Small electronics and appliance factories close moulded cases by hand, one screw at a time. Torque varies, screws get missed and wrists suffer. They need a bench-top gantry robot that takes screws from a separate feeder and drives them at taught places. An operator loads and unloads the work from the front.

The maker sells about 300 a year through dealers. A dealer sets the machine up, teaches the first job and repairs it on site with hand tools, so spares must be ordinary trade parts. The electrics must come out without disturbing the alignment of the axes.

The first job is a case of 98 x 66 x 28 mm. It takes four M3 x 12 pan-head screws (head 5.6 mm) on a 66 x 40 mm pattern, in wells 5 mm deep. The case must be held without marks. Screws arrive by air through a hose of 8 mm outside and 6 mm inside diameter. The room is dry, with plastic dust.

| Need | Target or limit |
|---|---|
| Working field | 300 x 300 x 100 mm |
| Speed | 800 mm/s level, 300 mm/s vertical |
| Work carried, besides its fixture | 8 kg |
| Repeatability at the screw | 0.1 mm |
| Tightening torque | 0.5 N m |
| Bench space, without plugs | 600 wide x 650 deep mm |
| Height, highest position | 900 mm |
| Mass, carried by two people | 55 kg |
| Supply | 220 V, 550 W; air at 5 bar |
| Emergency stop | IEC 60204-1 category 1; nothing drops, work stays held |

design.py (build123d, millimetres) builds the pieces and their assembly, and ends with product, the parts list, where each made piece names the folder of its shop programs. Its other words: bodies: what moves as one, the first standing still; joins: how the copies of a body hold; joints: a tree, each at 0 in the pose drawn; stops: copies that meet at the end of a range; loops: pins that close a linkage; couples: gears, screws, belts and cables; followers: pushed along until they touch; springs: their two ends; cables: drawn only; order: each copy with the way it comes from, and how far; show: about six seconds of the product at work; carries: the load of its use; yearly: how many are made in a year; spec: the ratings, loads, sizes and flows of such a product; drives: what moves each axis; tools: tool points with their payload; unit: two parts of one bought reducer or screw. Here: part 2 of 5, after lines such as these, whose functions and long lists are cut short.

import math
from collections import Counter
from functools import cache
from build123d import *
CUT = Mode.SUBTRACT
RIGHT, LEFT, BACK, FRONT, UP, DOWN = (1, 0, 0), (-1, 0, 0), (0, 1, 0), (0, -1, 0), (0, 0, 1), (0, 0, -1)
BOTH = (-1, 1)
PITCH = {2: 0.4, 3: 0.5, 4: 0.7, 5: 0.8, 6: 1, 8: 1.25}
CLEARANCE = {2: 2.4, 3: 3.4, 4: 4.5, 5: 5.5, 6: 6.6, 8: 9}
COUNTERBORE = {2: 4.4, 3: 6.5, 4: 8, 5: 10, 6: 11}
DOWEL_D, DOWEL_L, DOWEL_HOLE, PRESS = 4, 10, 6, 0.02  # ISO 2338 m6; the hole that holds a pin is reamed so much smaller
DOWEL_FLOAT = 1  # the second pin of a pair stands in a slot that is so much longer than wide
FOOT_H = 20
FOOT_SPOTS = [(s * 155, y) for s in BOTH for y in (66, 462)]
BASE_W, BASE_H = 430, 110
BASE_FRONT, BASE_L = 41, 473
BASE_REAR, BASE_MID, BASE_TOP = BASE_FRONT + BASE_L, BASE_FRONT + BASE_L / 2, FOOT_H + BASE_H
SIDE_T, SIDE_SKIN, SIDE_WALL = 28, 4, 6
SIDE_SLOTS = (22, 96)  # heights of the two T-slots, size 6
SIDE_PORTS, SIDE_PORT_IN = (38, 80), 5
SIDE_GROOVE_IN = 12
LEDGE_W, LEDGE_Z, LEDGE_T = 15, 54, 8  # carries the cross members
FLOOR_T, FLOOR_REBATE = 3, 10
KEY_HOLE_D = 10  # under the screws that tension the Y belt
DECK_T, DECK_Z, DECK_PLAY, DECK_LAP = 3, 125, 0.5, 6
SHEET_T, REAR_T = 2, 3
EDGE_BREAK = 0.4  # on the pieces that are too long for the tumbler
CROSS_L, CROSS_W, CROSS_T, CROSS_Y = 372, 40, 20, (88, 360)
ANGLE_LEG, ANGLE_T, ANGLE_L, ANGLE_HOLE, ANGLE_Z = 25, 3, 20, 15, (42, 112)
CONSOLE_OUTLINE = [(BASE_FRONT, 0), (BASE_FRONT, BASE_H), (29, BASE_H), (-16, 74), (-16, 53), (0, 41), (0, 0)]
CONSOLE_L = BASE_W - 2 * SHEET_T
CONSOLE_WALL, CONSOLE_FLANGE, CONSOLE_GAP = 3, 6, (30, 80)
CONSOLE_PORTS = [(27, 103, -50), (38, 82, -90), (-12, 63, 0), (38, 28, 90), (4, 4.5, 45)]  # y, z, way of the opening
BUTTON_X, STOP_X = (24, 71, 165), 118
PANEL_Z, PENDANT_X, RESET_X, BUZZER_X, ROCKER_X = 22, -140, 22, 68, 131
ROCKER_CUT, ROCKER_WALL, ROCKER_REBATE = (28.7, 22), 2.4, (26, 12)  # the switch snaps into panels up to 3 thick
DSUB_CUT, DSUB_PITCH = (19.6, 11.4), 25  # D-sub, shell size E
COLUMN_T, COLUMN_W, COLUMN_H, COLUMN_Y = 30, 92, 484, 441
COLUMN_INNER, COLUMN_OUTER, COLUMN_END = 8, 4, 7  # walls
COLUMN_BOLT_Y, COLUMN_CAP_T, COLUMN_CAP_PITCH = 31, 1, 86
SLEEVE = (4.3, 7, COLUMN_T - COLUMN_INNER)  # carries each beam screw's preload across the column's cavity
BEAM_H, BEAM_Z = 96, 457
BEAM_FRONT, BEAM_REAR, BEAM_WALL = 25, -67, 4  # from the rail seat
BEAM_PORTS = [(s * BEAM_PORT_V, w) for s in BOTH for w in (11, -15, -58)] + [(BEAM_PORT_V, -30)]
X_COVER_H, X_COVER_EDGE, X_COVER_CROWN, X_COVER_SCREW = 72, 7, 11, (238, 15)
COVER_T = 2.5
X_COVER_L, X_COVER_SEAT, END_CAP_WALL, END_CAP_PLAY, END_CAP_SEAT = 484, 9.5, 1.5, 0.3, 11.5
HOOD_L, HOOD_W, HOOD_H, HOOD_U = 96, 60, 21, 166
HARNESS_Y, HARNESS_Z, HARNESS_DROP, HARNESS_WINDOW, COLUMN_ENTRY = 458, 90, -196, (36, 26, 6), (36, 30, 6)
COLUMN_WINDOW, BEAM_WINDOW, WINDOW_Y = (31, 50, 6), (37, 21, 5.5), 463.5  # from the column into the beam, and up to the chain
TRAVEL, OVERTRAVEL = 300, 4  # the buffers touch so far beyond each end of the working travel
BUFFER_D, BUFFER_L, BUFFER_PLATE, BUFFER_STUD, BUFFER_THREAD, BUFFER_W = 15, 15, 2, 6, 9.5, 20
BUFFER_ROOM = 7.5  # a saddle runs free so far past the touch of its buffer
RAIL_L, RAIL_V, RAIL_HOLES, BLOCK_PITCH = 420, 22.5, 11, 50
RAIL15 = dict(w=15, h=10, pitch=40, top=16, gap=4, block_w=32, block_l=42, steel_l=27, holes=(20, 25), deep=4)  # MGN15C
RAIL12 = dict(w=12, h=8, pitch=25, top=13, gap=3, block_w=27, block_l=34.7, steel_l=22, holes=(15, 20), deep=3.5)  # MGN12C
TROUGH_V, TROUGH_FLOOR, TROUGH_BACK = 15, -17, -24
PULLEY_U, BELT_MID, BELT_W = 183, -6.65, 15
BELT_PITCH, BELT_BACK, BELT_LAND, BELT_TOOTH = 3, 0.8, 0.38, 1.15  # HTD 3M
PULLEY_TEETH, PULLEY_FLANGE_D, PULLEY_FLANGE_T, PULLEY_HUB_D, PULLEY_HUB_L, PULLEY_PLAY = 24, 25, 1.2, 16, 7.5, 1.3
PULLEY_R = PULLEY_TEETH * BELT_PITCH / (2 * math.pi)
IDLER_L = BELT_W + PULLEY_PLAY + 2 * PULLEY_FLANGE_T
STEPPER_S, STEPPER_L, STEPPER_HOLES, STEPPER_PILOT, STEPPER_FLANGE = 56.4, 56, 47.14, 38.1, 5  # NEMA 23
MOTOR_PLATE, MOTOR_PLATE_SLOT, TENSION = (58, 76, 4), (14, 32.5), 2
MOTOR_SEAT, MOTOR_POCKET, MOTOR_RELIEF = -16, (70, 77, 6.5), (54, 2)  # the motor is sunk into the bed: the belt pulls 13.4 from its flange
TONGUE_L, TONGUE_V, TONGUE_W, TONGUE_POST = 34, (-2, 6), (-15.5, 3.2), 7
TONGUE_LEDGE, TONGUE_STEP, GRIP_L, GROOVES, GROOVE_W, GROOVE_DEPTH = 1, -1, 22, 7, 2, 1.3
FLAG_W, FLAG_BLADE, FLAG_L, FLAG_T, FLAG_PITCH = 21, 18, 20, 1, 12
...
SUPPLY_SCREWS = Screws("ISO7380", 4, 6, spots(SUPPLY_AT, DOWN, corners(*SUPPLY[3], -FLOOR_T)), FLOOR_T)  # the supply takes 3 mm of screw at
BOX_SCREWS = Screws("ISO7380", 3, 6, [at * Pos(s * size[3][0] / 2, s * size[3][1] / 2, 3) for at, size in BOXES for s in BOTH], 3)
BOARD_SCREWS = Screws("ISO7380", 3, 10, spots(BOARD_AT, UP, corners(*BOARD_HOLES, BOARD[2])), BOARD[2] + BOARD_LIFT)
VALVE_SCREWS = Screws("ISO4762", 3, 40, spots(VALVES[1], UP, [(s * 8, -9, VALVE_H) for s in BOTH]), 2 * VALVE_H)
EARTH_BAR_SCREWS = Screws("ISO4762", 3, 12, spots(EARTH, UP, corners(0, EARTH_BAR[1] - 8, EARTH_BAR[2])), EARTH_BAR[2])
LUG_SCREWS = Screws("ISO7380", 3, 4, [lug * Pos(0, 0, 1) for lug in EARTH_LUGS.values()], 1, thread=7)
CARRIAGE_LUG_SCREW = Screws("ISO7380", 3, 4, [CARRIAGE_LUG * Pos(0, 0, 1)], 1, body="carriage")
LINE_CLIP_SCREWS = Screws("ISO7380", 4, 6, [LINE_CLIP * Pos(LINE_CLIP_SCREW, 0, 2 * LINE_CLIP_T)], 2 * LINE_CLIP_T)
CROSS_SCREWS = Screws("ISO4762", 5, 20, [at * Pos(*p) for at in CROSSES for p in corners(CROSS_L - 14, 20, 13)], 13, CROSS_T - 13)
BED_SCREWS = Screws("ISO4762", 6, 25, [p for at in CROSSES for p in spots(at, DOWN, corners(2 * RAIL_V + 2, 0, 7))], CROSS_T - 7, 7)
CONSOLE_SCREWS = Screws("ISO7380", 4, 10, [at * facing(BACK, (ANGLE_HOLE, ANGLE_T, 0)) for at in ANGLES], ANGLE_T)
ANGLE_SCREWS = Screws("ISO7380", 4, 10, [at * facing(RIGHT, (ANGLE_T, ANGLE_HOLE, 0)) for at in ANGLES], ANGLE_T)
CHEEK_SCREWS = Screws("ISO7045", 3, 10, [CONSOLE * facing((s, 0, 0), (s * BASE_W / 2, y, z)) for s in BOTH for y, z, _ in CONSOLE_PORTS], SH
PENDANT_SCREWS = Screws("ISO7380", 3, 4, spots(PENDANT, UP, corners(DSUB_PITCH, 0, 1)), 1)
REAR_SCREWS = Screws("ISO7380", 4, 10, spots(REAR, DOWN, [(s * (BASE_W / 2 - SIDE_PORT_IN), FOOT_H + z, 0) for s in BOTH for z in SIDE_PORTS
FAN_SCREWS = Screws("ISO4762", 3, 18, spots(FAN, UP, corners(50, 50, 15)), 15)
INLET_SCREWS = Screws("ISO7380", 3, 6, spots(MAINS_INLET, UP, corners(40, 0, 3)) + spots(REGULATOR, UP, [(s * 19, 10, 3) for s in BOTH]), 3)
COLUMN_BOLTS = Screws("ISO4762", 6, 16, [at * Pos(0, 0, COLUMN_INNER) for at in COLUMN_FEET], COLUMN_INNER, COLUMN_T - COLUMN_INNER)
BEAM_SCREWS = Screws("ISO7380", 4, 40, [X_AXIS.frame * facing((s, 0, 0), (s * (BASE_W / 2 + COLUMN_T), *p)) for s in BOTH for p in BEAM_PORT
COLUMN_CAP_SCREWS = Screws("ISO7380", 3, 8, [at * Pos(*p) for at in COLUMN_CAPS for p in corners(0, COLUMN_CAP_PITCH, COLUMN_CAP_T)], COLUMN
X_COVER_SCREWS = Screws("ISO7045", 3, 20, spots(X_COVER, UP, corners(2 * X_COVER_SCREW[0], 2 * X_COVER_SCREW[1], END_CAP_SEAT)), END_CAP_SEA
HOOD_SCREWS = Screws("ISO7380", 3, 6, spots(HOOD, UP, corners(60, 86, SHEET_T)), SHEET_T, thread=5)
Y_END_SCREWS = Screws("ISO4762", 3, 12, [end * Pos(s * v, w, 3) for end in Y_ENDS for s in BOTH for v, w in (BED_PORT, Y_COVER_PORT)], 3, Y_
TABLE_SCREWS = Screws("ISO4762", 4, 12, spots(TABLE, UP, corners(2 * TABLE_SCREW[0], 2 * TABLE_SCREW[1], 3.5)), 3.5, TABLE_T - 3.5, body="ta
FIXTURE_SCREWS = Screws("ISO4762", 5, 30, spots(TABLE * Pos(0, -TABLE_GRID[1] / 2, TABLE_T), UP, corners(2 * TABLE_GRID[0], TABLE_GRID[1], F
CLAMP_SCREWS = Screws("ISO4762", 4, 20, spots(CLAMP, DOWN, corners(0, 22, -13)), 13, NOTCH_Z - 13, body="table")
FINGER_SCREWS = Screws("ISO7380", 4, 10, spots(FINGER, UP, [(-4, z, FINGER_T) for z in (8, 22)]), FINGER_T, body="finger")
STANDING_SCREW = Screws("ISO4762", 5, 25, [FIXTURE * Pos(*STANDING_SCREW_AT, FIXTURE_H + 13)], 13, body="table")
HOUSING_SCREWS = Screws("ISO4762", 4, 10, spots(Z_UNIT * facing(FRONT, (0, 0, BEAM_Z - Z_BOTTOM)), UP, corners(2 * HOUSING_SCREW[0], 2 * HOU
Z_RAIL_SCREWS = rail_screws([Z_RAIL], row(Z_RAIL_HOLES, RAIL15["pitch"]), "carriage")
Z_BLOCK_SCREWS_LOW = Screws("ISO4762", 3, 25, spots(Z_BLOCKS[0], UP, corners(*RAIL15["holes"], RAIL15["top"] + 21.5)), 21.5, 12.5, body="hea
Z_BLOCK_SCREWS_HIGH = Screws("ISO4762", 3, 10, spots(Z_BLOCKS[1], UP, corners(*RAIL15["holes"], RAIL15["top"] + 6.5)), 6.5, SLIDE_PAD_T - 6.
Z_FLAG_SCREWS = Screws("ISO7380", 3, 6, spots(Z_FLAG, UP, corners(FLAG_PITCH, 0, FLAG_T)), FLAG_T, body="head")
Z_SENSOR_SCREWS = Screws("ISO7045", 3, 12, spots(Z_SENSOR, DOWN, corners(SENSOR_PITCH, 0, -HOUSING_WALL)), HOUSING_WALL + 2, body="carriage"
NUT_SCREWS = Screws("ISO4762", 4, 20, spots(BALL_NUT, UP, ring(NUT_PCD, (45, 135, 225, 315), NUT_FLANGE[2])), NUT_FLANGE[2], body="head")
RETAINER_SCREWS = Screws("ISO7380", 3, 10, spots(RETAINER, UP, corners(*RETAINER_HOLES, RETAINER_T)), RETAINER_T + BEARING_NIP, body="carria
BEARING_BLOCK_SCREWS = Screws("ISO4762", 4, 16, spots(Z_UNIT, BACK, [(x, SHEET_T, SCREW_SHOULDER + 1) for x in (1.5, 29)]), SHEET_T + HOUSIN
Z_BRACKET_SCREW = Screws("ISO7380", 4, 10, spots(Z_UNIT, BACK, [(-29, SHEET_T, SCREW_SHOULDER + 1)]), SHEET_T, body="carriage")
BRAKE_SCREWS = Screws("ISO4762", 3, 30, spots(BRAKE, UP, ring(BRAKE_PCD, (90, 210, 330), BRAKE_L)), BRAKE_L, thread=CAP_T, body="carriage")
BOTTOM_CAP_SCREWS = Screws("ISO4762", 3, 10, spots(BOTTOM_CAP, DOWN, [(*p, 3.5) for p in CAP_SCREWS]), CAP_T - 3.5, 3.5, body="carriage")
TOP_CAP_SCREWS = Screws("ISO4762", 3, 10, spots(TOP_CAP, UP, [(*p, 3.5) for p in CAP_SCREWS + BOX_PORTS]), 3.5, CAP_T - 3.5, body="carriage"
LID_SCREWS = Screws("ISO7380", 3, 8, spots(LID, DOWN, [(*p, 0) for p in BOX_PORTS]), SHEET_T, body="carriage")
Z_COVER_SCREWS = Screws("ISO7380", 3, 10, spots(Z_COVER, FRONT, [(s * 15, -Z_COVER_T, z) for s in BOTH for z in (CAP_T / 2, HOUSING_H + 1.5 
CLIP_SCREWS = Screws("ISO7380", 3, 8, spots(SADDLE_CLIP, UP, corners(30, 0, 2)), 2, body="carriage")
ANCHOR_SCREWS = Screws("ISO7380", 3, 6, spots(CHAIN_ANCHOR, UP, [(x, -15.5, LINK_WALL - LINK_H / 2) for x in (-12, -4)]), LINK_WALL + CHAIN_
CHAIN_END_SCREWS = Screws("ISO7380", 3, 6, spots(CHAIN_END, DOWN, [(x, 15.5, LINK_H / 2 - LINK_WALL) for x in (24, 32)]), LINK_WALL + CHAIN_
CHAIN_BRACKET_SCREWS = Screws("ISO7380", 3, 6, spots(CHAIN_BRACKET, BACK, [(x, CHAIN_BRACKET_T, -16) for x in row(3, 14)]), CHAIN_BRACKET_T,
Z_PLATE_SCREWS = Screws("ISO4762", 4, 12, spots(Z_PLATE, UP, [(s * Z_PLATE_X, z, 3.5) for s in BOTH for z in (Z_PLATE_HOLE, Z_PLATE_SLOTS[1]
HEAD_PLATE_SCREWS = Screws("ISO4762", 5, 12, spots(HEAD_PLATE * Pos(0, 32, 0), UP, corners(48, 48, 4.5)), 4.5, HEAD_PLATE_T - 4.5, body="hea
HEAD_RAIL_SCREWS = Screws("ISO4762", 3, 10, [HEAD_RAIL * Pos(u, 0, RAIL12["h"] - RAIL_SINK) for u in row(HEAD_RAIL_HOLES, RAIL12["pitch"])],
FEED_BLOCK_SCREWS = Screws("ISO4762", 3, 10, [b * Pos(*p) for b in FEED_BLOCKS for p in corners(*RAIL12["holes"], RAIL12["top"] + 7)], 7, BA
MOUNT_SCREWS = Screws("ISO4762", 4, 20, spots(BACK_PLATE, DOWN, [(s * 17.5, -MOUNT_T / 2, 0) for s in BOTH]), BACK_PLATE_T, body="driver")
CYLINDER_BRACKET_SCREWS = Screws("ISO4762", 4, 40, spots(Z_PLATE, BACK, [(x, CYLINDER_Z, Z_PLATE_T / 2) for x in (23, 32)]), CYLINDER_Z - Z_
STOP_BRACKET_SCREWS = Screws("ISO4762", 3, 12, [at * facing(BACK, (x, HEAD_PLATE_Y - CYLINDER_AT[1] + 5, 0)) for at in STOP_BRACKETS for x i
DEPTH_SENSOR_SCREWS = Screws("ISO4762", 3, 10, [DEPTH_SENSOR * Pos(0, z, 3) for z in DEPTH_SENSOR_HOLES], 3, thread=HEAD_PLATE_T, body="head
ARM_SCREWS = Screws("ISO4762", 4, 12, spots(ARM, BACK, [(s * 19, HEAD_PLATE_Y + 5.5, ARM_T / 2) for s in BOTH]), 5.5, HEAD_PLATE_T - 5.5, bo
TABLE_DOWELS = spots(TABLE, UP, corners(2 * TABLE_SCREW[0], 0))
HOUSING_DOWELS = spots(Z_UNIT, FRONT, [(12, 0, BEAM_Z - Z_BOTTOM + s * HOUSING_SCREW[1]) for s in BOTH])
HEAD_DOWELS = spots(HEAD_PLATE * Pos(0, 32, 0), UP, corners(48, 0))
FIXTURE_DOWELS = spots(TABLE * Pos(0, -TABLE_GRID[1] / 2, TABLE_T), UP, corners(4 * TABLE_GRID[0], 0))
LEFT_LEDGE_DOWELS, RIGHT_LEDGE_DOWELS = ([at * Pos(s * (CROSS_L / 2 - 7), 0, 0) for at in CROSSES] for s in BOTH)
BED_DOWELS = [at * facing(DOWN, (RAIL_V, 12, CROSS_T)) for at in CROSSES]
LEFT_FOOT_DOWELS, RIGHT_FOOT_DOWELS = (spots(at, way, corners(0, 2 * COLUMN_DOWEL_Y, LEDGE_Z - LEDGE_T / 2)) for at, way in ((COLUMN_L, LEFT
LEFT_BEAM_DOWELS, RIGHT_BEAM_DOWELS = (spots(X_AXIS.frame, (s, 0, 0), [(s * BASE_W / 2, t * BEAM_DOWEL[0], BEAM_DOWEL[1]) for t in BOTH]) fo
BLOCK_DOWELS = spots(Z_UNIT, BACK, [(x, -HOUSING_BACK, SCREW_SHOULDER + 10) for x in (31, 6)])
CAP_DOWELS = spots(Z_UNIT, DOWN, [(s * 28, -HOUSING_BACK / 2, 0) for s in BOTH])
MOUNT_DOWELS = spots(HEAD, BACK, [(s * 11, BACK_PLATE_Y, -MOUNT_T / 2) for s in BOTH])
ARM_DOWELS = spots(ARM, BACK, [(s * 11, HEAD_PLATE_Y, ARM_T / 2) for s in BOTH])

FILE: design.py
DOWEL_SETS = [  # the places, the copy that they are pressed into, and its body
    (TABLE_DOWELS, "Y saddle-1", "table"), (HOUSING_DOWELS, "X saddle-1", "carriage"), (HEAD_DOWELS, "Z plate-1", "head"), (FIXTURE_DOWELS, "Table-1", "table"),
    (LEFT_LEDGE_DOWELS + LEFT_FOOT_DOWELS, "Base side left-1", "frame"), (RIGHT_LEDGE_DOWELS + RIGHT_FOOT_DOWELS, "Base side right-1", "frame"),
    (BED_DOWELS, "Y bed-1", "frame"), (LEFT_BEAM_DOWELS + RIGHT_BEAM_DOWELS, "Beam-1", "frame"), (BLOCK_DOWELS, "Bearing block-1", "carriage"),
    (CAP_DOWELS, "Z housing-1", "carriage"), (MOUNT_DOWELS, "Motor mount-1", "driver"), (ARM_DOWELS, "Nozzle arm-1", "head"),
]
DOWELS = [place for places, _, _ in DOWEL_SETS for place in places]


# ---------------------------------------------------------------- features


def span(x0, x1, y0, y1, mode=Mode.ADD, r=0):
    """A rectangle between limits, in the open sketch."""
    with Locations(((x0 + x1) / 2, (y0 + y1) / 2)):
        if r:
            RectangleRounded(abs(x1 - x0), abs(y1 - y0), r, mode=mode)
        else:
            Rectangle(abs(x1 - x0), abs(y1 - y0), mode=mode)


def outline(*points, mode=Mode.ADD):
    """A polygon through points, in the open sketch."""
    area = sum(a[0] * b[1] - b[0] * a[1] for a, b in zip(points, points[1:] + points[:1]))
    Polygon(*(points if area > 0 else points[::-1]), align=None, mode=mode)


def near(sketch, *points):
    """The corners of a sketch that lie at these points."""
    return [sketch.vertices().sort_by_distance((*p, 0))[0] for p in points]


def port(x, y, d, toward, boss=0):
    """An extrusion's screw port at the core size of the tap, open over 60 degrees."""
    core = d - PITCH[d]
    with Locations(Pos(x, y) * Rot(0, 0, toward)):
        if boss:
            Circle(boss)
        Circle(core / 2, mode=CUT)
        reach = (boss or core) + 0.5
        outline((0, 0), (reach, -reach * math.tan(math.pi / 6)), (reach, reach * math.tan(math.pi / 6)), mode=CUT)


def slab(x0, x1, y0, y1, z0, z1, mode=Mode.ADD):
    """A box between limits, in the open part."""
    with Locations(((x0 + x1) / 2, (y0 + y1) / 2, (z0 + z1) / 2)):
        Box(abs(x1 - x0), abs(y1 - y0), abs(z1 - z0), mode=mode)


def rod(d, z0, z1, mode=Mode.ADD):
    """A cylinder along z, in the open part."""
    with Locations((0, 0, (z0 + z1) / 2)):
        Cylinder(d / 2, abs(z1 - z0), mode=mode)


def turned(*points, mode=Mode.ADD):
    """A body of revolution about z through (radius, height) points, in the open part."""
    with BuildSketch(Plane.XZ) as half:
        outline(*points)
    revolve(half.sketch, Axis.Z, mode=mode)


def hexagon(across, z0, z1, mode=Mode.ADD):
    with BuildSketch(Plane.XY.offset(z0)) as flats:
        RegularPolygon(across / 2, 6, major_radius=False)
    extrude(flats.sketch, amount=z1 - z0, mode=mode)


def seat(d, z0, z1, lead=0.5):
    """A fitting bore from its shoulder z0 up to its mouth z1, with a lead-in chamfer."""
    rod(d, z0, z1, CUT)
    with Locations((0, 0, z1 - lead / 2)):
        Cone(d / 2, d / 2 + lead, lead, mode=CUT)


def drill(frame, *sets):
    """Counterbore, clearance hole, thread and tap drill for sets of screws, in the open part, which lies at frame."""
    for s in sets:
        end, core = -s.grip - s.thread, s.d - PITCH[s.d]
        with BuildPart() as tool:
            if s.sink:
                rod(COUNTERBORE[s.d], 0, s.sink)
            rod(CLEARANCE[s.d], -s.grip, 0)
            rod(s.d, end, -s.grip)
            rod(core, end - 2.5 * PITCH[s.d], end)
        cut_at(frame, s.places, tool.part)


def cut_at(frame, places, tool):
    with Locations(*[frame.inverse() * at for at in places]):
        add(tool, mode=CUT)


def ream(frame, dowels, below, above):
    """Dowel holes in the open part: a press fit below the joint face, or H7 above it."""
    with Locations(*[frame.inverse() * at for at in dowels]):
        rod(DOWEL_D - PRESS if below else DOWEL_D, -below, above, CUT)


def hole_and_slot(frame, depth, *pairs):
    """For pairs of dowels, in the open part: a reamed hole places it on the first, and a slot that points at this hole squares it on the second."""
    for pair in pairs:
        ream(frame, pair[:1], 0, depth)
        hole, slot = (Plane(frame.inverse() * at) for at in pair)
        with BuildSketch(Plane(slot.origin, slot.origin - hole.origin, slot.z_dir)) as mouth:
            SlotCenterToCenter(DOWEL_FLOAT, DOWEL_D)
        extrude(mouth.sketch, amount=depth, mode=CUT)


def break_edges(piece):
    """Chamfers a panel or a length of profile, in the open part: every edge of its bare face at z = 0, and the outline of the far one."""
    bare, *_, far = piece.faces().sort_by(Axis.Z)
    chamfer(bare.edges() + far.outer_wire().edges(), EDGE_BREAK)


def folded(points, width, t=SHEET_T):
    """Sheet folded along x, in the open part: points are the (y, z) of its middle, and the inner radius is one thickness."""
    with BuildSketch(Plane.YZ) as section:
        with BuildLine():
            FilletPolyline(*points, radius=1.5 * t)
        trace(line_width=t)
    extrude(section.sketch, amount=width / 2, both=True)


# ---------------------------------------------------------------- base


@cache
def base_side_profile(left=False):
    """The hollow extrusion of the base sides; its outer face is x = 0."""
    inner, deck = SIDE_WALL - SIDE_T, DECK_Z - FOOT_H
    with BuildSketch(Plane.XZ) as profile:
        span(-SIDE_T, 0, 0, BASE_H)
        fillet(near(profile, (0, BASE_H), (0, 0)), 2)
        span(inner, -SIDE_SKIN, 16, LEDGE_Z - LEDGE_T, CUT, 2)
        span(inner, -SIDE_SKIN, LEDGE_Z, deck - 4, CUT, 2)
        for z in SIDE_SLOTS:  # T-slot 6, as on 30 mm profiles
            span(-13, -1, z - 10, z + 10, r=1)
            span(-3, 0, z - 3.1, z + 3.1, CUT)
            span(-9.2, -3, z - 6, z + 6, CUT, 0.5)
        span(-SIDE_GROOVE_IN - 2, -SIDE_GROOVE_IN + 2, BASE_H - 3, BASE_H, CUT)
        span(-SIDE_T, DECK_LAP - SIDE_T, deck, deck + DECK_T + DECK_PLAY, CUT)
        span(-SIDE_T, -FLOOR_REBATE, 0, FLOOR_T, CUT)
        span(-SIDE_T - LEDGE_W, -SIDE_T, LEDGE_Z - LEDGE_T, LEDGE_Z)
        for z in SIDE_PORTS:
            port(-SIDE_PORT_IN, z, 4, 180, 4)
        if left:
            mirror(about=Plane.YZ, mode=Mode.REPLACE)
    return profile.sketch


def make_base_side_right():
    with BuildPart() as side:
        extrude(base_side_profile(), amount=BASE_L / 2, both=True)
        drill(SIDE_R, FLOOR_SCREWS, CROSS_SCREWS, ANGLE_SCREWS, REAR_SCREWS, LUG_SCREWS)
        ream(SIDE_R, RIGHT_LEDGE_DOWELS + RIGHT_FOOT_DOWELS, LEDGE_T, 0)
    return side.part


def make_base_side_left():
    with BuildPart() as side:
        extrude(base_side_profile(left=True), amount=BASE_L / 2, both=True)
        with BuildSketch(Plane.YZ):  # the harness passes into the column
            with Locations((HARNESS_Y - BASE_MID, HARNESS_Z - FOOT_H)):
                RectangleRounded(*HARNESS_WINDOW)
        extrude(amount=SIDE_T, mode=CUT)
        drill(SIDE_L, FLOOR_SCREWS, CROSS_SCREWS, ANGLE_SCREWS, REAR_SCREWS, LUG_SCREWS)
        ream(SIDE_L, LEFT_LEDGE_DOWELS + LEFT_FOOT_DOWELS, LEDGE_T, 0)
    return side.part


def window_liner(window, wall, nose):
    """Lines a window of the harness, and snaps out behind the wall."""
    with BuildPart() as grommet:
        for grow, height in ((2, -1.5), (-0.3, wall + nose)):
            with BuildSketch():
                offset(RectangleRounded(*window), grow)
            extrude(amount=height)
        with BuildSketch(Plane.YZ):
            edge = window[1] / 2
            outline((edge - 0.4, wall + 0.3), (edge + 0.6, wall + 0.3), (edge - 0.4, wall + nose))
            mirror(about=Plane.YZ)
        extrude(amount=4, both=True)
        with BuildSketch():
            offset(RectangleRounded(*window), -1.5)
        extrude(amount=2 * wall, both=True, mode=CUT)
        fillet(grommet.faces().sort_by(Axis.Z)[0].inner_wires()[0].edges(), 1.2)
    return grommet.part


def make_harness_grommet():
    return window_liner(HARNESS_WINDOW, SIDE_T, 3)


def make_column_grommet():
    return window_liner(COLUMN_WINDOW, COLUMN_INNER, 2)


def make_beam_grommet():
    return window_liner(BEAM_WINDOW, BEAM_WALL, 3)


def make_floor():
    with BuildPart() as floor:
        with BuildSketch():
            RectangleRounded(BASE_W - 2 * FLOOR_REBATE - 1, BASE_L - 1, 2)
            with Locations((0, 18 - BASE_L / 2)), GridLocations(12, 0, 21, 1):  # air inlet
                SlotOverall(22, 5, rotation=90, mode=CUT)
            with Locations(*[(x, y - BASE_MID) for x, y, _ in map(point, Y_AXIS.plate_screws.places)]):
                Circle(KEY_HOLE_D / 2, mode=CUT)
        extrude(amount=FLOOR_T)
        break_edges(floor)
        with Locations(*[(x, y - BASE_MID) for x, y in FOOT_SPOTS]):
            Hole(CLEARANCE[8] / 2)
        drill(FLOOR, FLOOR_SCREWS, SUPPLY_SCREWS, BOX_SCREWS, BOARD_SCREWS, VALVE_SCREWS, EARTH_BAR_SCREWS)
    return floor.part


def make_rear_panel():
    with BuildPart() as panel:
        with BuildSketch():
            span(-BASE_W / 2, BASE_W / 2, FOOT_H, BASE_TOP, r=2)
            for x in row(7, 8):  # fan grille
                with Locations((FAN_AT[0] + x, FAN_AT[1])):
                    SlotOverall(2 * round(math.sqrt(28**2 - x**2)), 5, rotation=90, mode=CUT)
            with Locations(INLET_AT):
                RectangleRounded(27.5, 32, 2, mode=CUT)  # IEC 60320 C14 with fuse
            with Locations(FEEDER_AT, THRUST_AT):
                Circle(16.2 / 2, mode=CUT)  # for M16 x 1 panel threads
            with Locations(AIR_HOLE_AT):
                Circle(30 / 2, mode=CUT)
            with Locations(REGULATOR_AT):
                Circle(13 / 2, mode=CUT)
        extrude(amount=REAR_T)
        break_edges(panel)
        drill(REAR, REAR_SCREWS, FAN_SCREWS, INLET_SCREWS, LUG_SCREWS, LINE_CLIP_SCREWS)
    return panel.part


def make_deck():
    """One half of the deck: it slides into grooves of the base side and the Y bed, and its tab closes the gap behind the bed."""
    end = BASE_L / 2 - DECK_PLAY
    with BuildPart() as deck:
        with BuildSketch():
            span(BED_V + DECK_PLAY, BASE_W / 2 - SIDE_T + DECK_LAP - DECK_PLAY, -end, end)
            span(DECK_PLAY, BED_V + DECK_PLAY, Y_MID + BED_TO + DECK_PLAY - BASE_MID, end)
        extrude(amount=DECK_T)
        drill(DECKS[0], LUG_SCREWS)
    return deck.part


def make_cross_member():
    with BuildPart() as bar:
        slab(-CROSS_L / 2, CROSS_L / 2, -CROSS_W / 2, CROSS_W / 2, 0, CROSS_T)
        drill(CROSSES[0], CROSS_SCREWS, BED_SCREWS)
        ream(CROSSES[0], LEFT_LEDGE_DOWELS + RIGHT_LEDGE_DOWELS + BED_DOWELS, 0, CROSS_T)
        with Locations(CROSSES[0].inverse() * Y_AXIS.idler):
            Hole(CLEARANCE[6] / 2)  # room for the tip of the idler's axle
    return bar.part


@cache
def console_profile():
    with BuildSketch(Plane.YZ) as profile:
        outline(*CONSOLE_OUTLINE)
        offset(amount=-CONSOLE_WALL, kind=Kind.INTERSECTION, mode=CUT)
        fillet(near(profile, *CONSOLE_OUTLINE[2:6]), 3)
        fillet(near(profile, CONSOLE_OUTLINE[6]), 2)
        span(BASE_FRONT - CONSOLE_FLANGE, BASE_FRONT, 0, BASE_H)
        span(BASE_FRONT - CONSOLE_FLANGE, BASE_FRONT, *CONSOLE_GAP, CUT)
        for y, z, toward in CONSOLE_PORTS:
            port(y, z, 3, toward, 0 if y > BASE_FRONT - CONSOLE_FLANGE else 3.2)
    return profile.sketch


def make_console():
    with BuildPart() as console:
        extrude(console_profile(), amount=CONSOLE_L / 2, both=True)
        with BuildSketch(Plane(SLOPE)):
            with Locations(*[(x, 0) for x in (*BUTTON_X, STOP_X)]):
                Circle(16.2 / 2)
        extrude(amount=-CONSOLE_WALL, mode=CUT)
        with BuildSketch(Plane(PANEL)):
            with Locations((PENDANT_X, 0)):
                RectangleRounded(*DSUB_CUT, 2.5)
            with Locations((RESET_X, 0)):
                Circle(12.2 / 2)
            with Locations((BUZZER_X, 0)):
                Circle(16.2 / 2)
            with Locations((ROCKER_X, 0)):
                Rectangle(*ROCKER_CUT)
                with GridLocations(ROCKER_CUT[0] - 1, ROCKER_CUT[1] - 1, 2, 2):  # corner reliefs under the rim
                    Circle(2.5 / 2)
        extrude(amount=-CONSOLE_WALL, mode=CUT)
        with BuildSketch(Plane(PANEL).offset(-ROCKER_WALL)), Locations((ROCKER_X, 0)):
            SlotCenterToCenter(*ROCKER_REBATE)
        extrude(amount=ROCKER_WALL - CONSOLE_WALL, mode=CUT)
        with BuildSketch(Plane.XZ.offset(-BASE_FRONT)):  # way for the leads of the front panel
            span(PENDANT_X - 20, ROCKER_X + 20, PANEL_Z - 13, CONSOLE_GAP[0] + 10, r=6)
        extrude(amount=CONSOLE_FLANGE, mode=CUT)
        drill(CONSOLE, CHEEK_SCREWS, CONSOLE_SCREWS, PENDANT_SCREWS, LUG_SCREWS)
    return console.part


def make_console_cheek():
    with BuildPart() as cheek:
        with BuildSketch() as face:
            outline(*CONSOLE_OUTLINE)
            fillet(near(face, *CONSOLE_OUTLINE[2:6]), 3)
            fillet(near(face, CONSOLE_OUTLINE[6]), 2)
        extrude(amount=SHEET_T)
        drill(CHEEKS[0], CHEEK_SCREWS)
    return cheek.part


def make_console_angle():
    with BuildPart() as angle:
        with BuildSketch():
            span(0, ANGLE_LEG, 0, ANGLE_T)
            span(0, ANGLE_T, 0, ANGLE_LEG)
        extrude(amount=ANGLE_L / 2, both=True)
        drill(ANGLES[0], CONSOLE_SCREWS, ANGLE_SCREWS)
    return angle.part


# ---------------------------------------------------------------- bridge


@cache
def column_profile(left=False):
    """The hollow extrusion of the columns; its grooved inner face is x = 0."""
    half = COLUMN_W / 2
    with BuildSketch() as profile:
        span(0, COLUMN_T, -half, half)
        fillet(near(profile, (COLUMN_T, -half), (COLUMN_T, half)), 3)
        fillet(near(profile, (0, -half), (0, half)), 1)
        for y0, y1 in ((COLUMN_END - half, -18), (-13, half - COLUMN_END)):
            span(COLUMN_INNER, COLUMN_T - COLUMN_OUTER, y0, y1, CUT, 1)
        for s in BOTH:
            span(0, 2.5, s * COLUMN_BOLT_Y - 2, s * COLUMN_BOLT_Y + 2, CUT)
        if left:
            mirror(about=Plane.YZ, mode=Mode.REPLACE)
    return profile.sketch


def column_holes(frame, *pairs):
    """The holes of a column, in the open part."""
    drill(frame, COLUMN_BOLTS, BEAM_SCREWS, COLUMN_CAP_SCREWS, X_COVER_SCREWS, LUG_SCREWS)
    with Locations(*[frame.inverse() * at for at in BEAM_SCREWS.places]):
        rod(SLEEVE[1] + 0.2, -SLEEVE[2], 0, CUT)
    with Locations(*[frame.inverse() * at for at in COLUMN_BOLTS.places]):
        seat(COUNTERBORE[COLUMN_BOLTS.d], 0, COLUMN_BOLTS.sink, EDGE_BREAK)
    hole_and_slot(frame, DOWEL_HOLE, *pairs)


def make_column_right():
    with BuildPart() as column:
        extrude(column_profile(), amount=COLUMN_H, dir=UP)
        break_edges(column)
        column_holes(COLUMN_R, RIGHT_FOOT_DOWELS, RIGHT_BEAM_DOWELS)
    return column.part


def make_column_left():
    with BuildPart() as column:
        extrude(column_profile(left=True), amount=COLUMN_H, dir=UP)
        break_edges(column)
        with BuildSketch(Plane.YZ):  # the harness enters from the base and leaves into the beam
            with Locations((HARNESS_Y - COLUMN_Y, HARNESS_Z - FOOT_H)):
                RectangleRounded(*COLUMN_ENTRY)
            with Locations((WINDOW_Y - COLUMN_Y, BEAM_Z - FOOT_H)):
                RectangleRounded(*COLUMN_WINDOW)
        extrude(amount=-COLUMN_INNER, mode=CUT)
        column_holes(COLUMN_L, LEFT_FOOT_DOWELS, LEFT_BEAM_DOWELS)
    return column.part


def make_column_cap():
    with BuildPart() as cap:
        with BuildSketch():
            RectangleRounded(COLUMN_T, COLUMN_W, 3)
        extrude(amount=COLUMN_CAP_T)
        drill(COLUMN_CAPS[0], COLUMN_CAP_SCREWS)
    return cap.part


def trough(half, stock):
    """The floor of a belt axis and its two rail seats, each with a shoulder, in the open sketch."""
    span(-half, half, TROUGH_BACK, TROUGH_FLOOR)
    edge = RAIL_V + RAIL15["w"] / 2
    for s in BOTH:
        span(s * TROUGH_V, s * (edge + 2.5), TROUGH_FLOOR, stock)
        span(s * (edge - stock), s * (edge + 2.5), 0, 2)
        span(s * edge, s * 36, TROUGH_FLOOR, -5)


def drive_holes(axis):
    """The motor's pocket and the holes that a belt axis needs in its bed, in the open part."""
    length, width, corner = MOTOR_POCKET
    for across, floor in ((width, MOTOR_SEAT), (MOTOR_RELIEF[0], MOTOR_SEAT + MOTOR_RELIEF[1])):  # the relief clears the tips of the motor's screws
        with BuildSketch(Plane.XY.offset(TROUGH_BACK)) as pocket, Locations((PULLEY_U, 0)):
            RectangleRounded(length, across, corner)
        extrude(pocket.sketch, amount=floor - TROUGH_BACK, mode=CUT)
    with Locations(SENSOR_WAY_AT):
        rod(SENSOR_WAY_D, TROUGH_BACK, TROUGH_FLOOR, CUT)
    drill(axis.frame, axis.rail_screws, axis.sensor_screws, axis.plate_screws, axis.axle)


def buffer_threads(frame, ends):
    """The tapped holes for buffers or their standoffs, in the open part, which lies at frame."""
    with Locations(*[frame.inverse() * end for end in ends]):
        rod(4, -BUFFER_THREAD, 0, CUT)  # M4
        rod(4 - PITCH[4], -BUFFER_THREAD - 2.5 * PITCH[4], 0, CUT)

def saddle_features(axis):
    """The rib and the holes that both saddles have, in the open part."""
    flank, foot = RAIL15["block_w"] / 2 - RAIL_V, RAIL15["top"]
    slab(-SADDLE_L / 2, SADDLE_L / 2, flank, flank + SADDLE_RIB[0], foot - SADDLE_RIB[1], foot)
    drill(axis.saddle, axis.block_screws, axis.tongue_screws)
    buffer_threads(axis.saddle, axis.saddle_ends)


@cache
def beam_profile(stock=0):
    """The beam's extrusion: an open front for rails and belt, and a closed rear chamber for the cables."""
    half, inner = BEAM_H / 2, BEAM_H / 2 - BEAM_WALL
    with BuildSketch(Plane.YZ) as profile:
        span(-half, half, BEAM_REAR, BEAM_FRONT, r=2)
        span(-inner, inner, TROUGH_FLOOR, BEAM_FRONT, CUT)
        span(-inner, inner, BEAM_REAR + BEAM_WALL, TROUGH_BACK, CUT)
        trough(inner, stock)
        for s in BOTH:
            span(s * 39.5, s * inner, BEAM_REAR + BEAM_WALL, -58)
        for v, w in BEAM_PORTS:
            port(v, w, 4, (90 + math.copysign(45, v)) if w in (-15, -58) else (90 + math.copysign(90, v)), 3.5)
        span(half - 1, half, 1, 5, CUT)
    return profile.sketch


def make_beam():
    with BuildPart() as beam:
        extrude(beam_profile(), amount=BASE_W / 2, both=True)
        with BuildSketch(Plane.XZ), Locations(*[(s * BASE_W / 2, BEAM_REAR) for s in BOTH]):  # chamfers where the rear face ends
            RegularPolygon(EDGE_BREAK, 4)
        extrude(amount=BEAM_H / 2, both=True, mode=CUT)
        with BuildSketch(Plane.XY.offset(BEAM_REAR)):  # the motor goes in from behind
            span(HOOD_U - HOOD_L / 2 + 2, BASE_W / 2 + 10, -38.5, 38.5, r=6)
        extrude(amount=BEAM_WALL, mode=CUT)
        with BuildSketch(Plane(X_AXIS.frame.inverse() * BEAM_GROMMET)):  # the harness comes up to the chain
            RectangleRounded(*BEAM_WINDOW)
        extrude(amount=10, mode=CUT)
        drive_holes(X_AXIS)
        drill(X_AXIS.frame, BEAM_SCREWS, HOOD_SCREWS, ANCHOR_SCREWS, LUG_SCREWS)
        ream(X_AXIS.frame, LEFT_BEAM_DOWELS + RIGHT_BEAM_DOWELS, DOWEL_HOLE, 0)
    return beam.part


def crown_radius():
    rise = X_COVER_CROWN - X_COVER_EDGE
    return ((X_COVER_H / 2) ** 2 + rise**2) / (2 * rise)


@cache
def x_cover_profile():
    half, radius = X_COVER_H / 2, crown_radius()
    with BuildSketch(Plane.YZ) as profile:
        span(-half, half, 0, X_COVER_CROWN + 1)
        with Locations((0, X_COVER_CROWN - radius)):
            Circle(radius - COVER_T, mode=CUT)
        for s in BOTH:
            span(s * (half - COVER_T), s * half, 0, X_COVER_CROWN)
            span(s * X_COVER_SCREW[1] - 4.5, s * X_COVER_SCREW[1] + 4.5, 0, X_COVER_CROWN)  # ribs under the screws
        with Locations((0, X_COVER_CROWN - radius)):
            Circle(radius, mode=Mode.INTERSECT)
    return profile.sketch


def make_x_cover():
    with BuildPart() as cover:
        extrude(x_cover_profile(), amount=X_COVER_L / 2, both=True)
        drill(X_COVER, X_COVER_SCREWS)
        with Locations(*corners(2 * X_COVER_SCREW[0], 2 * X_COVER_SCREW[1])):
            rod(COUNTERBORE[3], X_COVER_SEAT, X_COVER_CROWN, CUT)
    return cover.part


def make_x_cover_end():
    """Closes the cover's end over the column; its two bosses stand in the cover's counterbores."""
    with BuildPart() as cap:
        for grow, mode in ((END_CAP_PLAY + END_CAP_WALL, Mode.ADD), (END_CAP_PLAY, CUT)):
            with BuildSketch(Plane.YZ.offset(BASE_W / 2)):
                span(-X_COVER_H / 2 - grow, X_COVER_H / 2 + grow, END_CAP_PLAY, 2 * X_COVER_CROWN)
                with Locations((0, X_COVER_CROWN - crown_radius())):
                    Circle(crown_radius() + grow, mode=Mode.INTERSECT)
            extrude(amount=(X_COVER_L - BASE_W) / 2 + grow, mode=mode)
        with Locations(*[(X_COVER_SCREW[0], s * X_COVER_SCREW[1]) for s in BOTH]):
            rod(COUNTERBORE[3] - 2 * END_CAP_PLAY, X_COVER_SEAT, END_CAP_SEAT)
        drill(X_COVER, X_COVER_SCREWS)
    return cap.part


def make_motor_hood():
    with BuildPart() as hood:
        folded(HOOD_FOLD, HOOD_L)
        drill(HOOD, HOOD_SCREWS)
    return hood.part


@cache
def x_saddle_profile():
    """A channel whose two arms reach over and under the X cover."""
    foot, face = RAIL15["top"], X_AXIS.frame.position.Y - Z_REAR
    with BuildSketch(Plane.YZ) as profile:
        outline((0, foot), (43.2, foot), (43.2, BEAM_FRONT + 1), (49.5, BEAM_FRONT + 1), (49.5, face), (38.6, face), (38.6, foot + X_SADDLE_T), (0, foot + X_SADDLE_T))
        mirror(about=Plane.YZ)
    return profile.sketch


def make_x_saddle():
    with BuildPart() as saddle:
        extrude(x_saddle_profile(), amount=SADDLE_L / 2, both=True)
        saddle_features(X_AXIS)
        drill(X_AXIS.saddle, HOUSING_SCREWS)
        ream(X_AXIS.saddle, HOUSING_DOWELS, DOWEL_HOLE, 0)
    return saddle.part


# ---------------------------------------------------------------- drive parts of X and Y


def make_motor_plate():
    """Slides in its slots to tension the belt."""
    with BuildPart() as plate:
        with BuildSketch():
            RectangleRounded(*MOTOR_PLATE[:2], 3)
            Circle(STEPPER_PILOT / 2 + 0.2, mode=CUT)
            with GridLocations(2 * MOTOR_PLATE_SLOT[0], 2 * MOTOR_PLATE_SLOT[1], 2, 2):
                SlotCenterToCenter(2 * TENSION, CLEARANCE[4], mode=CUT)
        extrude(amount=MOTOR_PLATE[2])
        drill(Y_AXIS.motor_plate, Y_AXIS.motor_screws)
    return plate.part


def make_belt_tongue():
    """Hangs from the saddle between the rail blocks; its grooves take the belt's teeth."""
    land, back, (low, ledge) = PULLEY_R - BELT_LAND, PULLEY_R + BELT_BACK, TONGUE_W
    with BuildPart() as tongue:
        with BuildSketch(Plane.YZ):
            span(*TONGUE_V, TONGUE_STEP, RAIL15["top"])
            span(5, land, low, ledge)
            span(land, back, TONGUE_LEDGE, ledge)
        extrude(amount=GRIP_L / 2, both=True)
        slab(-TONGUE_L / 2, TONGUE_L / 2, *TONGUE_V, ledge, RAIL15["top"])  # its ends pass over the pulleys
        slab(-TONGUE_POST / 2, TONGUE_POST / 2, 0, back, ledge, RAIL15["top"])
        with Locations(*[(s * (PULLEY_U - TRAVEL / 2 - OVERTRAVEL - BUFFER_ROOM), 0) for s in BOTH]):
            rod(PULLEY_FLANGE_D, low, ledge, CUT)  # clears the pulleys' flanges while a buffer gives
        with BuildSketch(Plane.XZ.offset(-back)), Locations((0, (low + TONGUE_LEDGE) / 2)), GridLocations(BELT_PITCH, 0, GROOVES, 1):
            SlotCenterToCenter(TONGUE_LEDGE - low, GROOVE_W, rotation=90)
        extrude(amount=back - land + GROOVE_DEPTH, mode=CUT)
        drill(Y_AXIS.saddle, Y_AXIS.tongue_screws, Y_AXIS.clamp_screws, Y_AXIS.flag_screws)
    return tongue.part


def make_belt_clamp():
    """Keeps the belt in the tongue's grooves."""
    with BuildPart() as clamp:
        with BuildSketch():
            span(-GRIP_L / 2, GRIP_L / 2, *TONGUE_W, r=1)
            span(-TONGUE_POST / 2, TONGUE_POST / 2, 0, 15, r=1)
        extrude(amount=SHEET_T)
        drill(Y_AXIS.clamp, Y_AXIS.clamp_screws)
    return clamp.part


def make_home_flag(length=FLAG_L, blade=FLAG_BLADE):
    """Its blade is narrow enough to clear the pulleys while a buffer gives."""
    with BuildPart() as flag:
        with BuildSketch():
            for width, end in ((FLAG_W, 5), (blade, length)):
                span(-width / 2, width / 2, -5, end, r=1)
        extrude(amount=FLAG_T)
        drill(Y_AXIS.flag, Y_AXIS.flag_screws)
    return flag.part


def make_z_flag():
    """Longer than the flags of X and Y, so that the slide stays under the sensor while its buffer gives."""
    return make_home_flag(Z_FLAG_L, FLAG_W)


def make_idler_spacer():
    """Stands between the inner rings of the idler's bearings."""
    return make_ring(5.2, 7.5, IDLER_L - 8)


# ---------------------------------------------------------------- Y module, table and fixture


@cache
def y_bed_profile(stock=0):
    deck = DECK_Z - Y_SEAT
    with BuildSketch(Plane.YZ) as profile:
        trough(BED_V, stock)
        for s in BOTH:
            span(s * (BED_V - 5), s * BED_V, TROUGH_BACK, BED_PORT[1])
            span(s * BED_V, s * (BED_V + DECK_LAP), deck - 3, deck)
            span(s * BED_V, s * (BED_V + DECK_LAP / 2), deck + DECK_T + DECK_PLAY, BASE_TOP - Y_SEAT)
            port(s * BED_PORT[0], BED_PORT[1], 3, 90 + 90 * s, 3.2)
    return profile.sketch


def make_y_bed():
    with BuildPart() as bed:
        extrude(Pos(BED_FROM, 0, 0) * y_bed_profile(), amount=BED_TO - BED_FROM, dir=RIGHT)
        drive_holes(Y_AXIS)
        drill(Y_AXIS.frame, BED_SCREWS, Y_END_SCREWS)
        ream(Y_AXIS.frame, BED_DOWELS, DOWEL_HOLE, 0)
    return bed.part


@cache
def y_cover_profile():
    with BuildSketch(Plane.YZ) as profile:
        span(-Y_COVER_V, Y_COVER_V, Y_COVER_SKIRT, Y_COVER_TOP)
        fillet(profile.vertices().group_by(Axis.Y)[-1], 1.5)
        span(COVER_T - Y_COVER_V, Y_COVER_V - COVER_T, Y_COVER_SKIRT, Y_COVER_TOP - COVER_T, CUT)
        for s in BOTH:
            port(s * Y_COVER_PORT[0], Y_COVER_PORT[1], 3, -90 - 45 * s, 3.2)
    return profile.sketch


def make_y_cover():
    with BuildPart() as cover:
        extrude(Pos(BED_FROM, 0, 0) * y_cover_profile(), amount=BED_TO - BED_FROM, dir=RIGHT)
        drill(Y_AXIS.frame, Y_END_SCREWS)
    return cover.part


def make_y_end_plate():
    """Carries the cover, and stops the saddle's buffer."""
    with BuildPart() as plate:
        with BuildSketch():
            span(-Y_COVER_V, Y_COVER_V, DECK_Z + DECK_T + DECK_PLAY - Y_SEAT, Y_COVER_TOP, r=1.5)
        extrude(amount=Y_END_T)
        drill(Y_ENDS[0], Y_END_SCREWS)
    return plate.part


@cache
def y_saddle_profile():
    """It passes over the bed's walls, dips under the cover's skirts and rises beside them."""
    foot, half = RAIL15["top"], TABLE_W / 2
    with BuildSketch(Plane.YZ) as profile:
        span(-half, half, foot, TABLE_SEAT)
        span(-Y_COVER_V - 1, Y_COVER_V + 1, foot + Y_SADDLE_T, TABLE_SEAT, CUT)
        for s in BOTH:
            span(s * 52.4, s * (Y_COVER_V + 1), Y_COVER_SKIRT - 1, TABLE_SEAT, CUT)
            span(s * 38.6, s * 47, foot, foot + SADDLE_RELIEF, CUT)
    return profile.sketch


def make_y_saddle():
    with BuildPart() as saddle:
        extrude(y_saddle_profile(), amount=SADDLE_L / 2, both=True)
        saddle_features(Y_AXIS)
        drill(Y_AXIS.saddle, TABLE_SCREWS)
        ream(Y_AXIS.saddle, TABLE_DOWELS, DOWEL_HOLE, 0)
    return saddle.part


def make_table():
    with BuildPart() as table:
        with BuildSketch():
            RectangleRounded(TABLE_W, TABLE_L, 3)
            with GridLocations(*TABLE_GRID):
                Circle(5 / 2, mode=CUT)
        extrude(amount=TABLE_T)
        drill(TABLE, TABLE_SCREWS)
        hole_and_slot(TABLE, TABLE_T, TABLE_DOWELS)
        ream(TABLE, FIXTURE_DOWELS, TABLE_T, 0)
    return table.part


def nest_outline(grow=0):
    """The nest; its front and right walls are the datum that the plungers push the case against."""
    with BuildSketch(mode=Mode.PRIVATE) as nest, Locations((NEST_AT[0] - NEST_PLAY / 2, NEST_AT[1] + NEST_PLAY / 2)):
        RectangleRounded(CASE_L + NEST_PLAY + 2 * grow, CASE_W + NEST_PLAY + 2 * grow, NEST_R + grow)
    return nest.sketch


def nest_pad():
    """The room round a sprung tongue of the nest, and the tongue; from the nest's wall, with y up and z toward the case."""
    face, back = NEST_PLAY, NEST_PLAY - PAD_T
    root, top = -PLUNGER_Z - PAD_ROOT, NEST_DEPTH - NEST_LEAD - PLUNGER_Z
    with BuildPart() as room:
        with BuildSketch(Plane.XZ.offset(-NEST_DEPTH)):
            span(-PAD_W / 2 - PAD_ROOM, PAD_W / 2 + PAD_ROOM, back - PAD_ROOM, face + PAD_ROOM, r=PAD_ROOM / 2)
        extrude(amount=NEST_DEPTH - root)
    with BuildPart() as tongue:
        with BuildSketch(Plane.YZ):
            outline((root - 1, back), (root - 1, face), (top - NEST_LEAD, face), (top, face - NEST_LEAD * math.tan(math.radians(NEST_LEAD_ANGLE))), (top, back))
        extrude(amount=PAD_W / 2, both=True)
    return room.part, tongue.part


def make_fixture():
    room, tongue = nest_pad()
    nest, mouth = nest_outline(), nest_outline(NEST_LEAD * math.tan(math.radians(NEST_LEAD_ANGLE)))
    with BuildPart() as fixture:
        with BuildSketch():
            RectangleRounded(FIXTURE_L, FIXTURE_W, 6)
        extrude(amount=FIXTURE_H)
        chamfer(fixture.edges().group_by(Axis.Z)[-1], 2)
        extrude(Pos(0, 0, FIXTURE_H) * nest, amount=-NEST_DEPTH, mode=CUT)
        extrude(Pos(0, 0, FIXTURE_H) * mouth, amount=-NEST_LEAD, taper=NEST_LEAD_ANGLE, mode=CUT)
        with BuildSketch(Plane.XY.offset(FIXTURE_H)), Locations(NEST_AT):  # finger recesses at the front and the left
            span(-32, 32, -CASE_W / 2 - 10, 0, r=5.5)
            span(-CASE_L / 2 - 9, 0, -22, 10, r=5.5)
        extrude(amount=-NEST_DEPTH, mode=CUT)
        with BuildSketch(Plane.XY.offset(NOTCH_Z)):  # room for the clamp cylinder
            span(NOTCH_X, FIXTURE_L, *NOTCH_Y, r=5.5)
        extrude(amount=FIXTURE_H, mode=CUT)
        drill(FIXTURE, FIXTURE_SCREWS, CLAMP_SCREWS, STANDING_SCREW)
        with Locations(*[FIXTURE.inverse() * at for at in FIXTURE_SCREWS.places]):
            rod(FIXTURE_BORE, -FIXTURE_WASHER[2], FIXTURE_H, CUT)
        with Locations(*[FIXTURE.inverse() * at for at in CLAMP_SCREWS.places]):
            rod(CLAMP_BORE, -CLAMP_WASHER[2], CLAMP_SCREWS.sink, CUT)
        with Locations(*[FIXTURE.inverse() * at for at in PLUNGERS]):
            rod(4, -BALL_PLUNGER_L - 1, 0, CUT)  # M4
            rod(CLEARANCE[4], -FIXTURE_W / 2, -BALL_PLUNGER_L - 1, CUT)
        cut_at(FIXTURE, PADS, room)
        with Locations(*[FIXTURE.inverse() * at for at in PADS]):
            add(tongue)
        ream(FIXTURE, FIXTURE_DOWELS[1:], 0, DOWEL_HOLE)
        with BuildSketch(Plane(FIXTURE.inverse() * FIXTURE_DOWELS[0])):  # a slot for the second dowel lets the nylon swell
            SlotCenterToCenter(3, DOWEL_D)
        extrude(amount=DOWEL_HOLE, mode=CUT)
    return fixture.part


def make_clamp_finger():
    with BuildPart() as finger:
        with BuildSketch() as face:
            outline(*FINGER_OUTLINE)
            fillet(face.vertices(), 1)
        extrude(amount=FINGER_T)
        drill(FINGER, FINGER_SCREWS)
        with Locations(FINGER_FOOT):
            rod(FINGER_PAD[2] - PRESS, 0, FINGER_PAD[3] + 0.5, CUT)
    return finger.part


def make_finger_pad():
    """Its stem is pressed into the finger's foot, so that no steel meets the case."""
    head, thick, stem, deep = FINGER_PAD
    with BuildPart() as pad:
        turned((0, -thick), (head / 2 - 0.3, -thick), (head / 2, 0.3 - thick), (head / 2, 0), (stem / 2, 0), (stem / 2, deep - 0.3), (stem / 2 - 0.3, deep), (0, deep))
    return pad.part


# ---------------------------------------------------------------- Z unit


@cache
def z_housing_profile(stock=0):
    half = HOUSING_W / 2
    with BuildSketch() as profile:
        span(-half, half, -HOUSING_D, 0, r=1)
        span(HOUSING_WALL - half, half - HOUSING_WALL, -HOUSING_D, -HOUSING_BACK, CUT)
        span(Z_SHOULDER_X - stock, Z_SHOULDER_X + 2, -HOUSING_BACK - 2, -HOUSING_BACK)
        if stock:
            for pad in ((Z_SHOULDER_X - RAIL15["w"], Z_SHOULDER_X), BLOCK_SEAT_X):
                span(*pad, -HOUSING_BACK - stock, -HOUSING_BACK)
        with Locations((-half, -33), (half, -33)):
            Circle(1, mode=CUT)
    return profile.sketch


def make_z_housing():
    with BuildPart() as housing:
        extrude(z_housing_profile(), amount=HOUSING_H, dir=UP)
        with BuildSketch(Plane.XZ):  # ways for the belt and for the leads of brake and sensor
            span(-9, 27, Z_MOTOR_Z + 6, HOUSING_H + 10, r=5)
            with Locations((31.5, 200), (-28, 255)):
                Circle(5)
        extrude(amount=HOUSING_BACK, mode=CUT)
        drill(Z_UNIT, HOUSING_SCREWS, Z_RAIL_SCREWS, Z_SENSOR_SCREWS, BEARING_BLOCK_SCREWS, Z_BRACKET_SCREW, BOTTOM_CAP_SCREWS, TOP_CAP_SCREWS, CLIP_SCREWS)
        hole_and_slot(Z_UNIT, HOUSING_BACK, HOUSING_DOWELS, BLOCK_DOWELS)
        ream(Z_UNIT, CAP_DOWELS, DOWEL_HOLE, 0)
    return housing.part


def cap_outline(rear):
    """The outline of the Z unit's end caps, in the open sketch."""
    half = HOUSING_W / 2
    outline((-half, rear), (-half, -HOUSING_D), (-Z_COVER_W / 2, Z_COVER_Y), (Z_COVER_W / 2, Z_COVER_Y), (half, -HOUSING_D), (half, rear))


def make_z_top_cap():
    with BuildPart() as cap:
        with BuildSketch() as face:
            cap_outline(BOX_D)
            fillet(face.vertices().group_by(Axis.Y)[-1], 2)
        extrude(amount=CAP_T)
        drill(TOP_CAP, TOP_CAP_SCREWS, Z_COVER_SCREWS)
    return cap.part


def make_z_bottom_cap():
    with BuildPart() as cap:
        with BuildSketch() as face:
            cap_outline(0)
            fillet(face.vertices().group_by(Axis.Y)[-1], 1)
        extrude(amount=CAP_T)
        with Locations(SCREW_AT):  # the 686 bearing floats 0.3 in its seat
            seat(13, CAP_T - 5.3, CAP_T)
            rod(10.5, 0, CAP_T, CUT)
        drill(BOTTOM_CAP, BOTTOM_CAP_SCREWS, Z_COVER_SCREWS, BRAKE_SCREWS)
        hole_and_slot(BOTTOM_CAP, CAP_T, CAP_DOWELS)
    return cap.part


@cache
def z_cover_profile():
    half = Z_COVER_W / 2
    with BuildSketch() as profile:
        outline((-half, 0), (-half, -COVER_T), (-22, -Z_COVER_T), (22, -Z_COVER_T), (half, -COVER_T), (half, 0))
        fillet(near(profile, (-22, -Z_COVER_T), (22, -Z_COVER_T)), 60)
        fillet(near(profile, (-half, -COVER_T), (half, -COVER_T)), 1)
    return profile.sketch


def make_z_cover():
    with BuildPart() as cover:
        extrude(z_cover_profile(), amount=HOUSING_H + 2 * CAP_T, dir=UP)
        drill(Z_COVER, Z_COVER_SCREWS)
    return cover.part


@cache
def motor_box_profile():
    half = HOUSING_W / 2
    with BuildSketch() as profile:
        span(-half, half, 0, BOX_D)
        fillet(profile.vertices().group_by(Axis.Y)[-1], 2)
        span(BOX_WALL - half, half - BOX_WALL, 0, BOX_D - BOX_WALL, CUT)
        with Locations(*[(s * half, y) for s in BOTH for y in BOX_RIBS]):
            Circle(1, mode=CUT)
        for x, y in BOX_PORTS:
            port(x, y, 3, math.degrees(math.atan2(BOX_D / 2 - y, -x)), 3.2)
    return profile.sketch


def make_motor_box():
    with BuildPart() as box:
        extrude(motor_box_profile(), amount=BOX_H, dir=UP)
        with Locations(*[facing(LEFT, (-HOUSING_W / 2, *at)) for at in BOX_ENTRIES]):
            rod(BOX_ENTRY_D, -BOX_WALL, 0, CUT)
        drill(BOX, TOP_CAP_SCREWS, LID_SCREWS, CHAIN_BRACKET_SCREWS, CARRIAGE_LUG_SCREW)
    return box.part


def make_motor_box_lid():
    with BuildPart() as lid:
        with BuildSketch():
            span(-HOUSING_W / 2, HOUSING_W / 2, 0.3, BOX_D, r=2)
            with Locations((0, BOX_D / 2)), GridLocations(10, 0, 6, 1):
                SlotOverall(50, 4, rotation=90, mode=CUT)
        extrude(amount=SHEET_T)
        drill(LID, LID_SCREWS)
    return lid.part


def make_z_motor_bracket():
    with BuildPart() as bracket:
        folded(MOTOR_BRACKET_FOLD, 70)
        with BuildSketch():
            with Locations((0, Z_MOTOR_Y)):
                SlotCenterToCenter(2, STEPPER_PILOT + 0.4, rotation=90)
                with GridLocations(STEPPER_HOLES, STEPPER_HOLES, 2, 2):
                    SlotCenterToCenter(2, CLEARANCE[4], rotation=90)
        extrude(amount=SHEET_T, mode=CUT)
        drill(Z_MOTOR_BRACKET, BEARING_BLOCK_SCREWS, Z_BRACKET_SCREW)
    return bracket.part


def make_chain_bracket():
    with BuildPart() as bracket:
        folded(CHAIN_BRACKET_FOLD, 42, CHAIN_BRACKET_T)
        drill(CHAIN_BRACKET, CHAIN_BRACKET_SCREWS, CHAIN_END_SCREWS)
    return bracket.part


def make_bearing_block():
    with BuildPart() as block:
        with BuildSketch():
            span(-16.5, 23, -18, -SCREW_AT[1] - HOUSING_BACK, r=1)
        extrude(amount=BEARING_BLOCK_H)
        seat(26, BEARING_BLOCK_H + BEARING_NIP - 16, BEARING_BLOCK_H)  # two 7000 bearings
        rod(21, 0, BEARING_BLOCK_H, CUT)
        drill(BEARING_BLOCK, RETAINER_SCREWS, BEARING_BLOCK_SCREWS)
        ream(BEARING_BLOCK, BLOCK_DOWELS, DOWEL_HOLE, 0)
    return block.part


def make_bearing_retainer():
    with BuildPart() as retainer:
        with BuildSketch():
            RectangleRounded(33, 36, 3)
            Circle(21 / 2, mode=CUT)
        extrude(amount=RETAINER_T)
        drill(RETAINER, RETAINER_SCREWS)
    return retainer.part


def make_z_slide():
    """Rides on two rail blocks, holds the ball nut, and reaches past both edges of the cover."""
    half, front = SLIDE_W / 2, 8 - SLIDE_D
    with BuildPart() as slide:
        with BuildSketch():
            span(-half, half, -SLIDE_D, -20)
            span(-SLIDE_GAP / 2, SLIDE_GAP / 2, -SLIDE_D, front, CUT)
            span(-36.5, 30, front, 0)
            span(Z_RAIL_X + RAIL15["block_w"] / 2, 30, 0, 11)  # the lower block lies against its flank
        extrude(amount=SLIDE_H)
        slab(-36.5, -3.8, -SLIDE_PAD_T, 0, SLIDE_H, SLIDE_PAD_H)
        slab(-SLIDE_GAP / 2, SLIDE_GAP / 2, -SLIDE_D, SLIDE_D, 0, SLIDE_RELIEF, CUT)  # clears the brake while the lower buffer gives
        buffer_threads(Z_SLIDE, SLIDE_ENDS)
        with Locations(Z_SLIDE.inverse() * BALL_NUT):
            seat(NUT_D, -NUT_L - 1, 0)
            rod(SCREW_D + 2, -SLIDE_H, 0, CUT)
        drill(Z_SLIDE, Z_BLOCK_SCREWS_LOW, Z_BLOCK_SCREWS_HIGH, Z_FLAG_SCREWS, NUT_SCREWS, Z_PLATE_SCREWS)
    return slide.part


# ---------------------------------------------------------------- screwing head


def make_z_plate():
    with BuildPart() as plate:
        with BuildSketch():
            span(-Z_PLATE_W / 2, Z_PLATE_W / 2, *Z_PLATE_Z, r=2)
        extrude(amount=Z_PLATE_T)
        for width, floor in ((CLEARANCE[4], 0), (COUNTERBORE[4], Z_PLATE_SCREWS.grip)):
            with BuildSketch(Plane.XY.offset(floor)):
                with Locations(*[(s * Z_PLATE_X, z) for s in BOTH for z in Z_PLATE_SLOTS]):
                    SlotCenterToCenter(9, width, rotation=90)
            extrude(amount=Z_PLATE_T, mode=CUT)
        drill(Z_PLATE, Z_PLATE_SCREWS, HEAD_PLATE_SCREWS, CYLINDER_BRACKET_SCREWS)
        ream(Z_PLATE, HEAD_DOWELS, Z_PLATE_T, 0)
    return plate.part

def make_head_plate():
    half, (bottom, top) = HEAD_PLATE_W / 2, HEAD_PLATE_Z
    with BuildPart() as plate:
        with BuildSketch() as face:
            span(-half, half, bottom, top)
            span(HEAD_PLATE_NOTCH[0], half, HEAD_PLATE_NOTCH[1], top, CUT)
            fillet(near(face, HEAD_PLATE_NOTCH), 5.5)
            chamfer(near(face, (-half, bottom), (half, bottom)), 5)
            fillet(near(face, (-half, top)), 3)
            with Locations((-25, -68)), GridLocations(8, 8, 2, 2):  # M3, for the hose sensor's holder
                Circle(3 / 2, mode=CUT)
        extrude(amount=HEAD_PLATE_T)
        slab(-RAIL12["w"] / 2 - REGISTER_PLAY, RAIL12["w"] / 2, bottom, top, HEAD_PLATE_T - REGISTER, HEAD_PLATE_T, CUT)
        drill(HEAD_PLATE, HEAD_PLATE_SCREWS, HEAD_RAIL_SCREWS, STOP_BRACKET_SCREWS, DEPTH_SENSOR_SCREWS, ARM_SCREWS)
        hole_and_slot(HEAD_PLATE, HEAD_PLATE_T, HEAD_DOWELS, ARM_DOWELS)
    return plate.part


def make_driver_plate():
    """Joins the two blocks of the air slide and carries the motor mount on its wings."""
    half = BACK_PLATE_W / 2
    with BuildPart() as plate:
        with BuildSketch() as face:
            span(-half, half, *BACK_PLATE_Z)
            span(-BACK_PLATE_WING, BACK_PLATE_WING, BACK_PLATE_Z[0], 0)
            fillet(near(face, (-half, 0), (half, 0)), 4.5)
        extrude(amount=BACK_PLATE_T)
        slab(-RAIL12["block_w"] / 2 - REGISTER_PLAY, RAIL12["block_w"] / 2, *BACK_PLATE_Z, 0, REGISTER, CUT)
        drill(BACK_PLATE, FEED_BLOCK_SCREWS, MOUNT_SCREWS)
        hole_and_slot(BACK_PLATE, BACK_PLATE_T, MOUNT_DOWELS)
    return plate.part
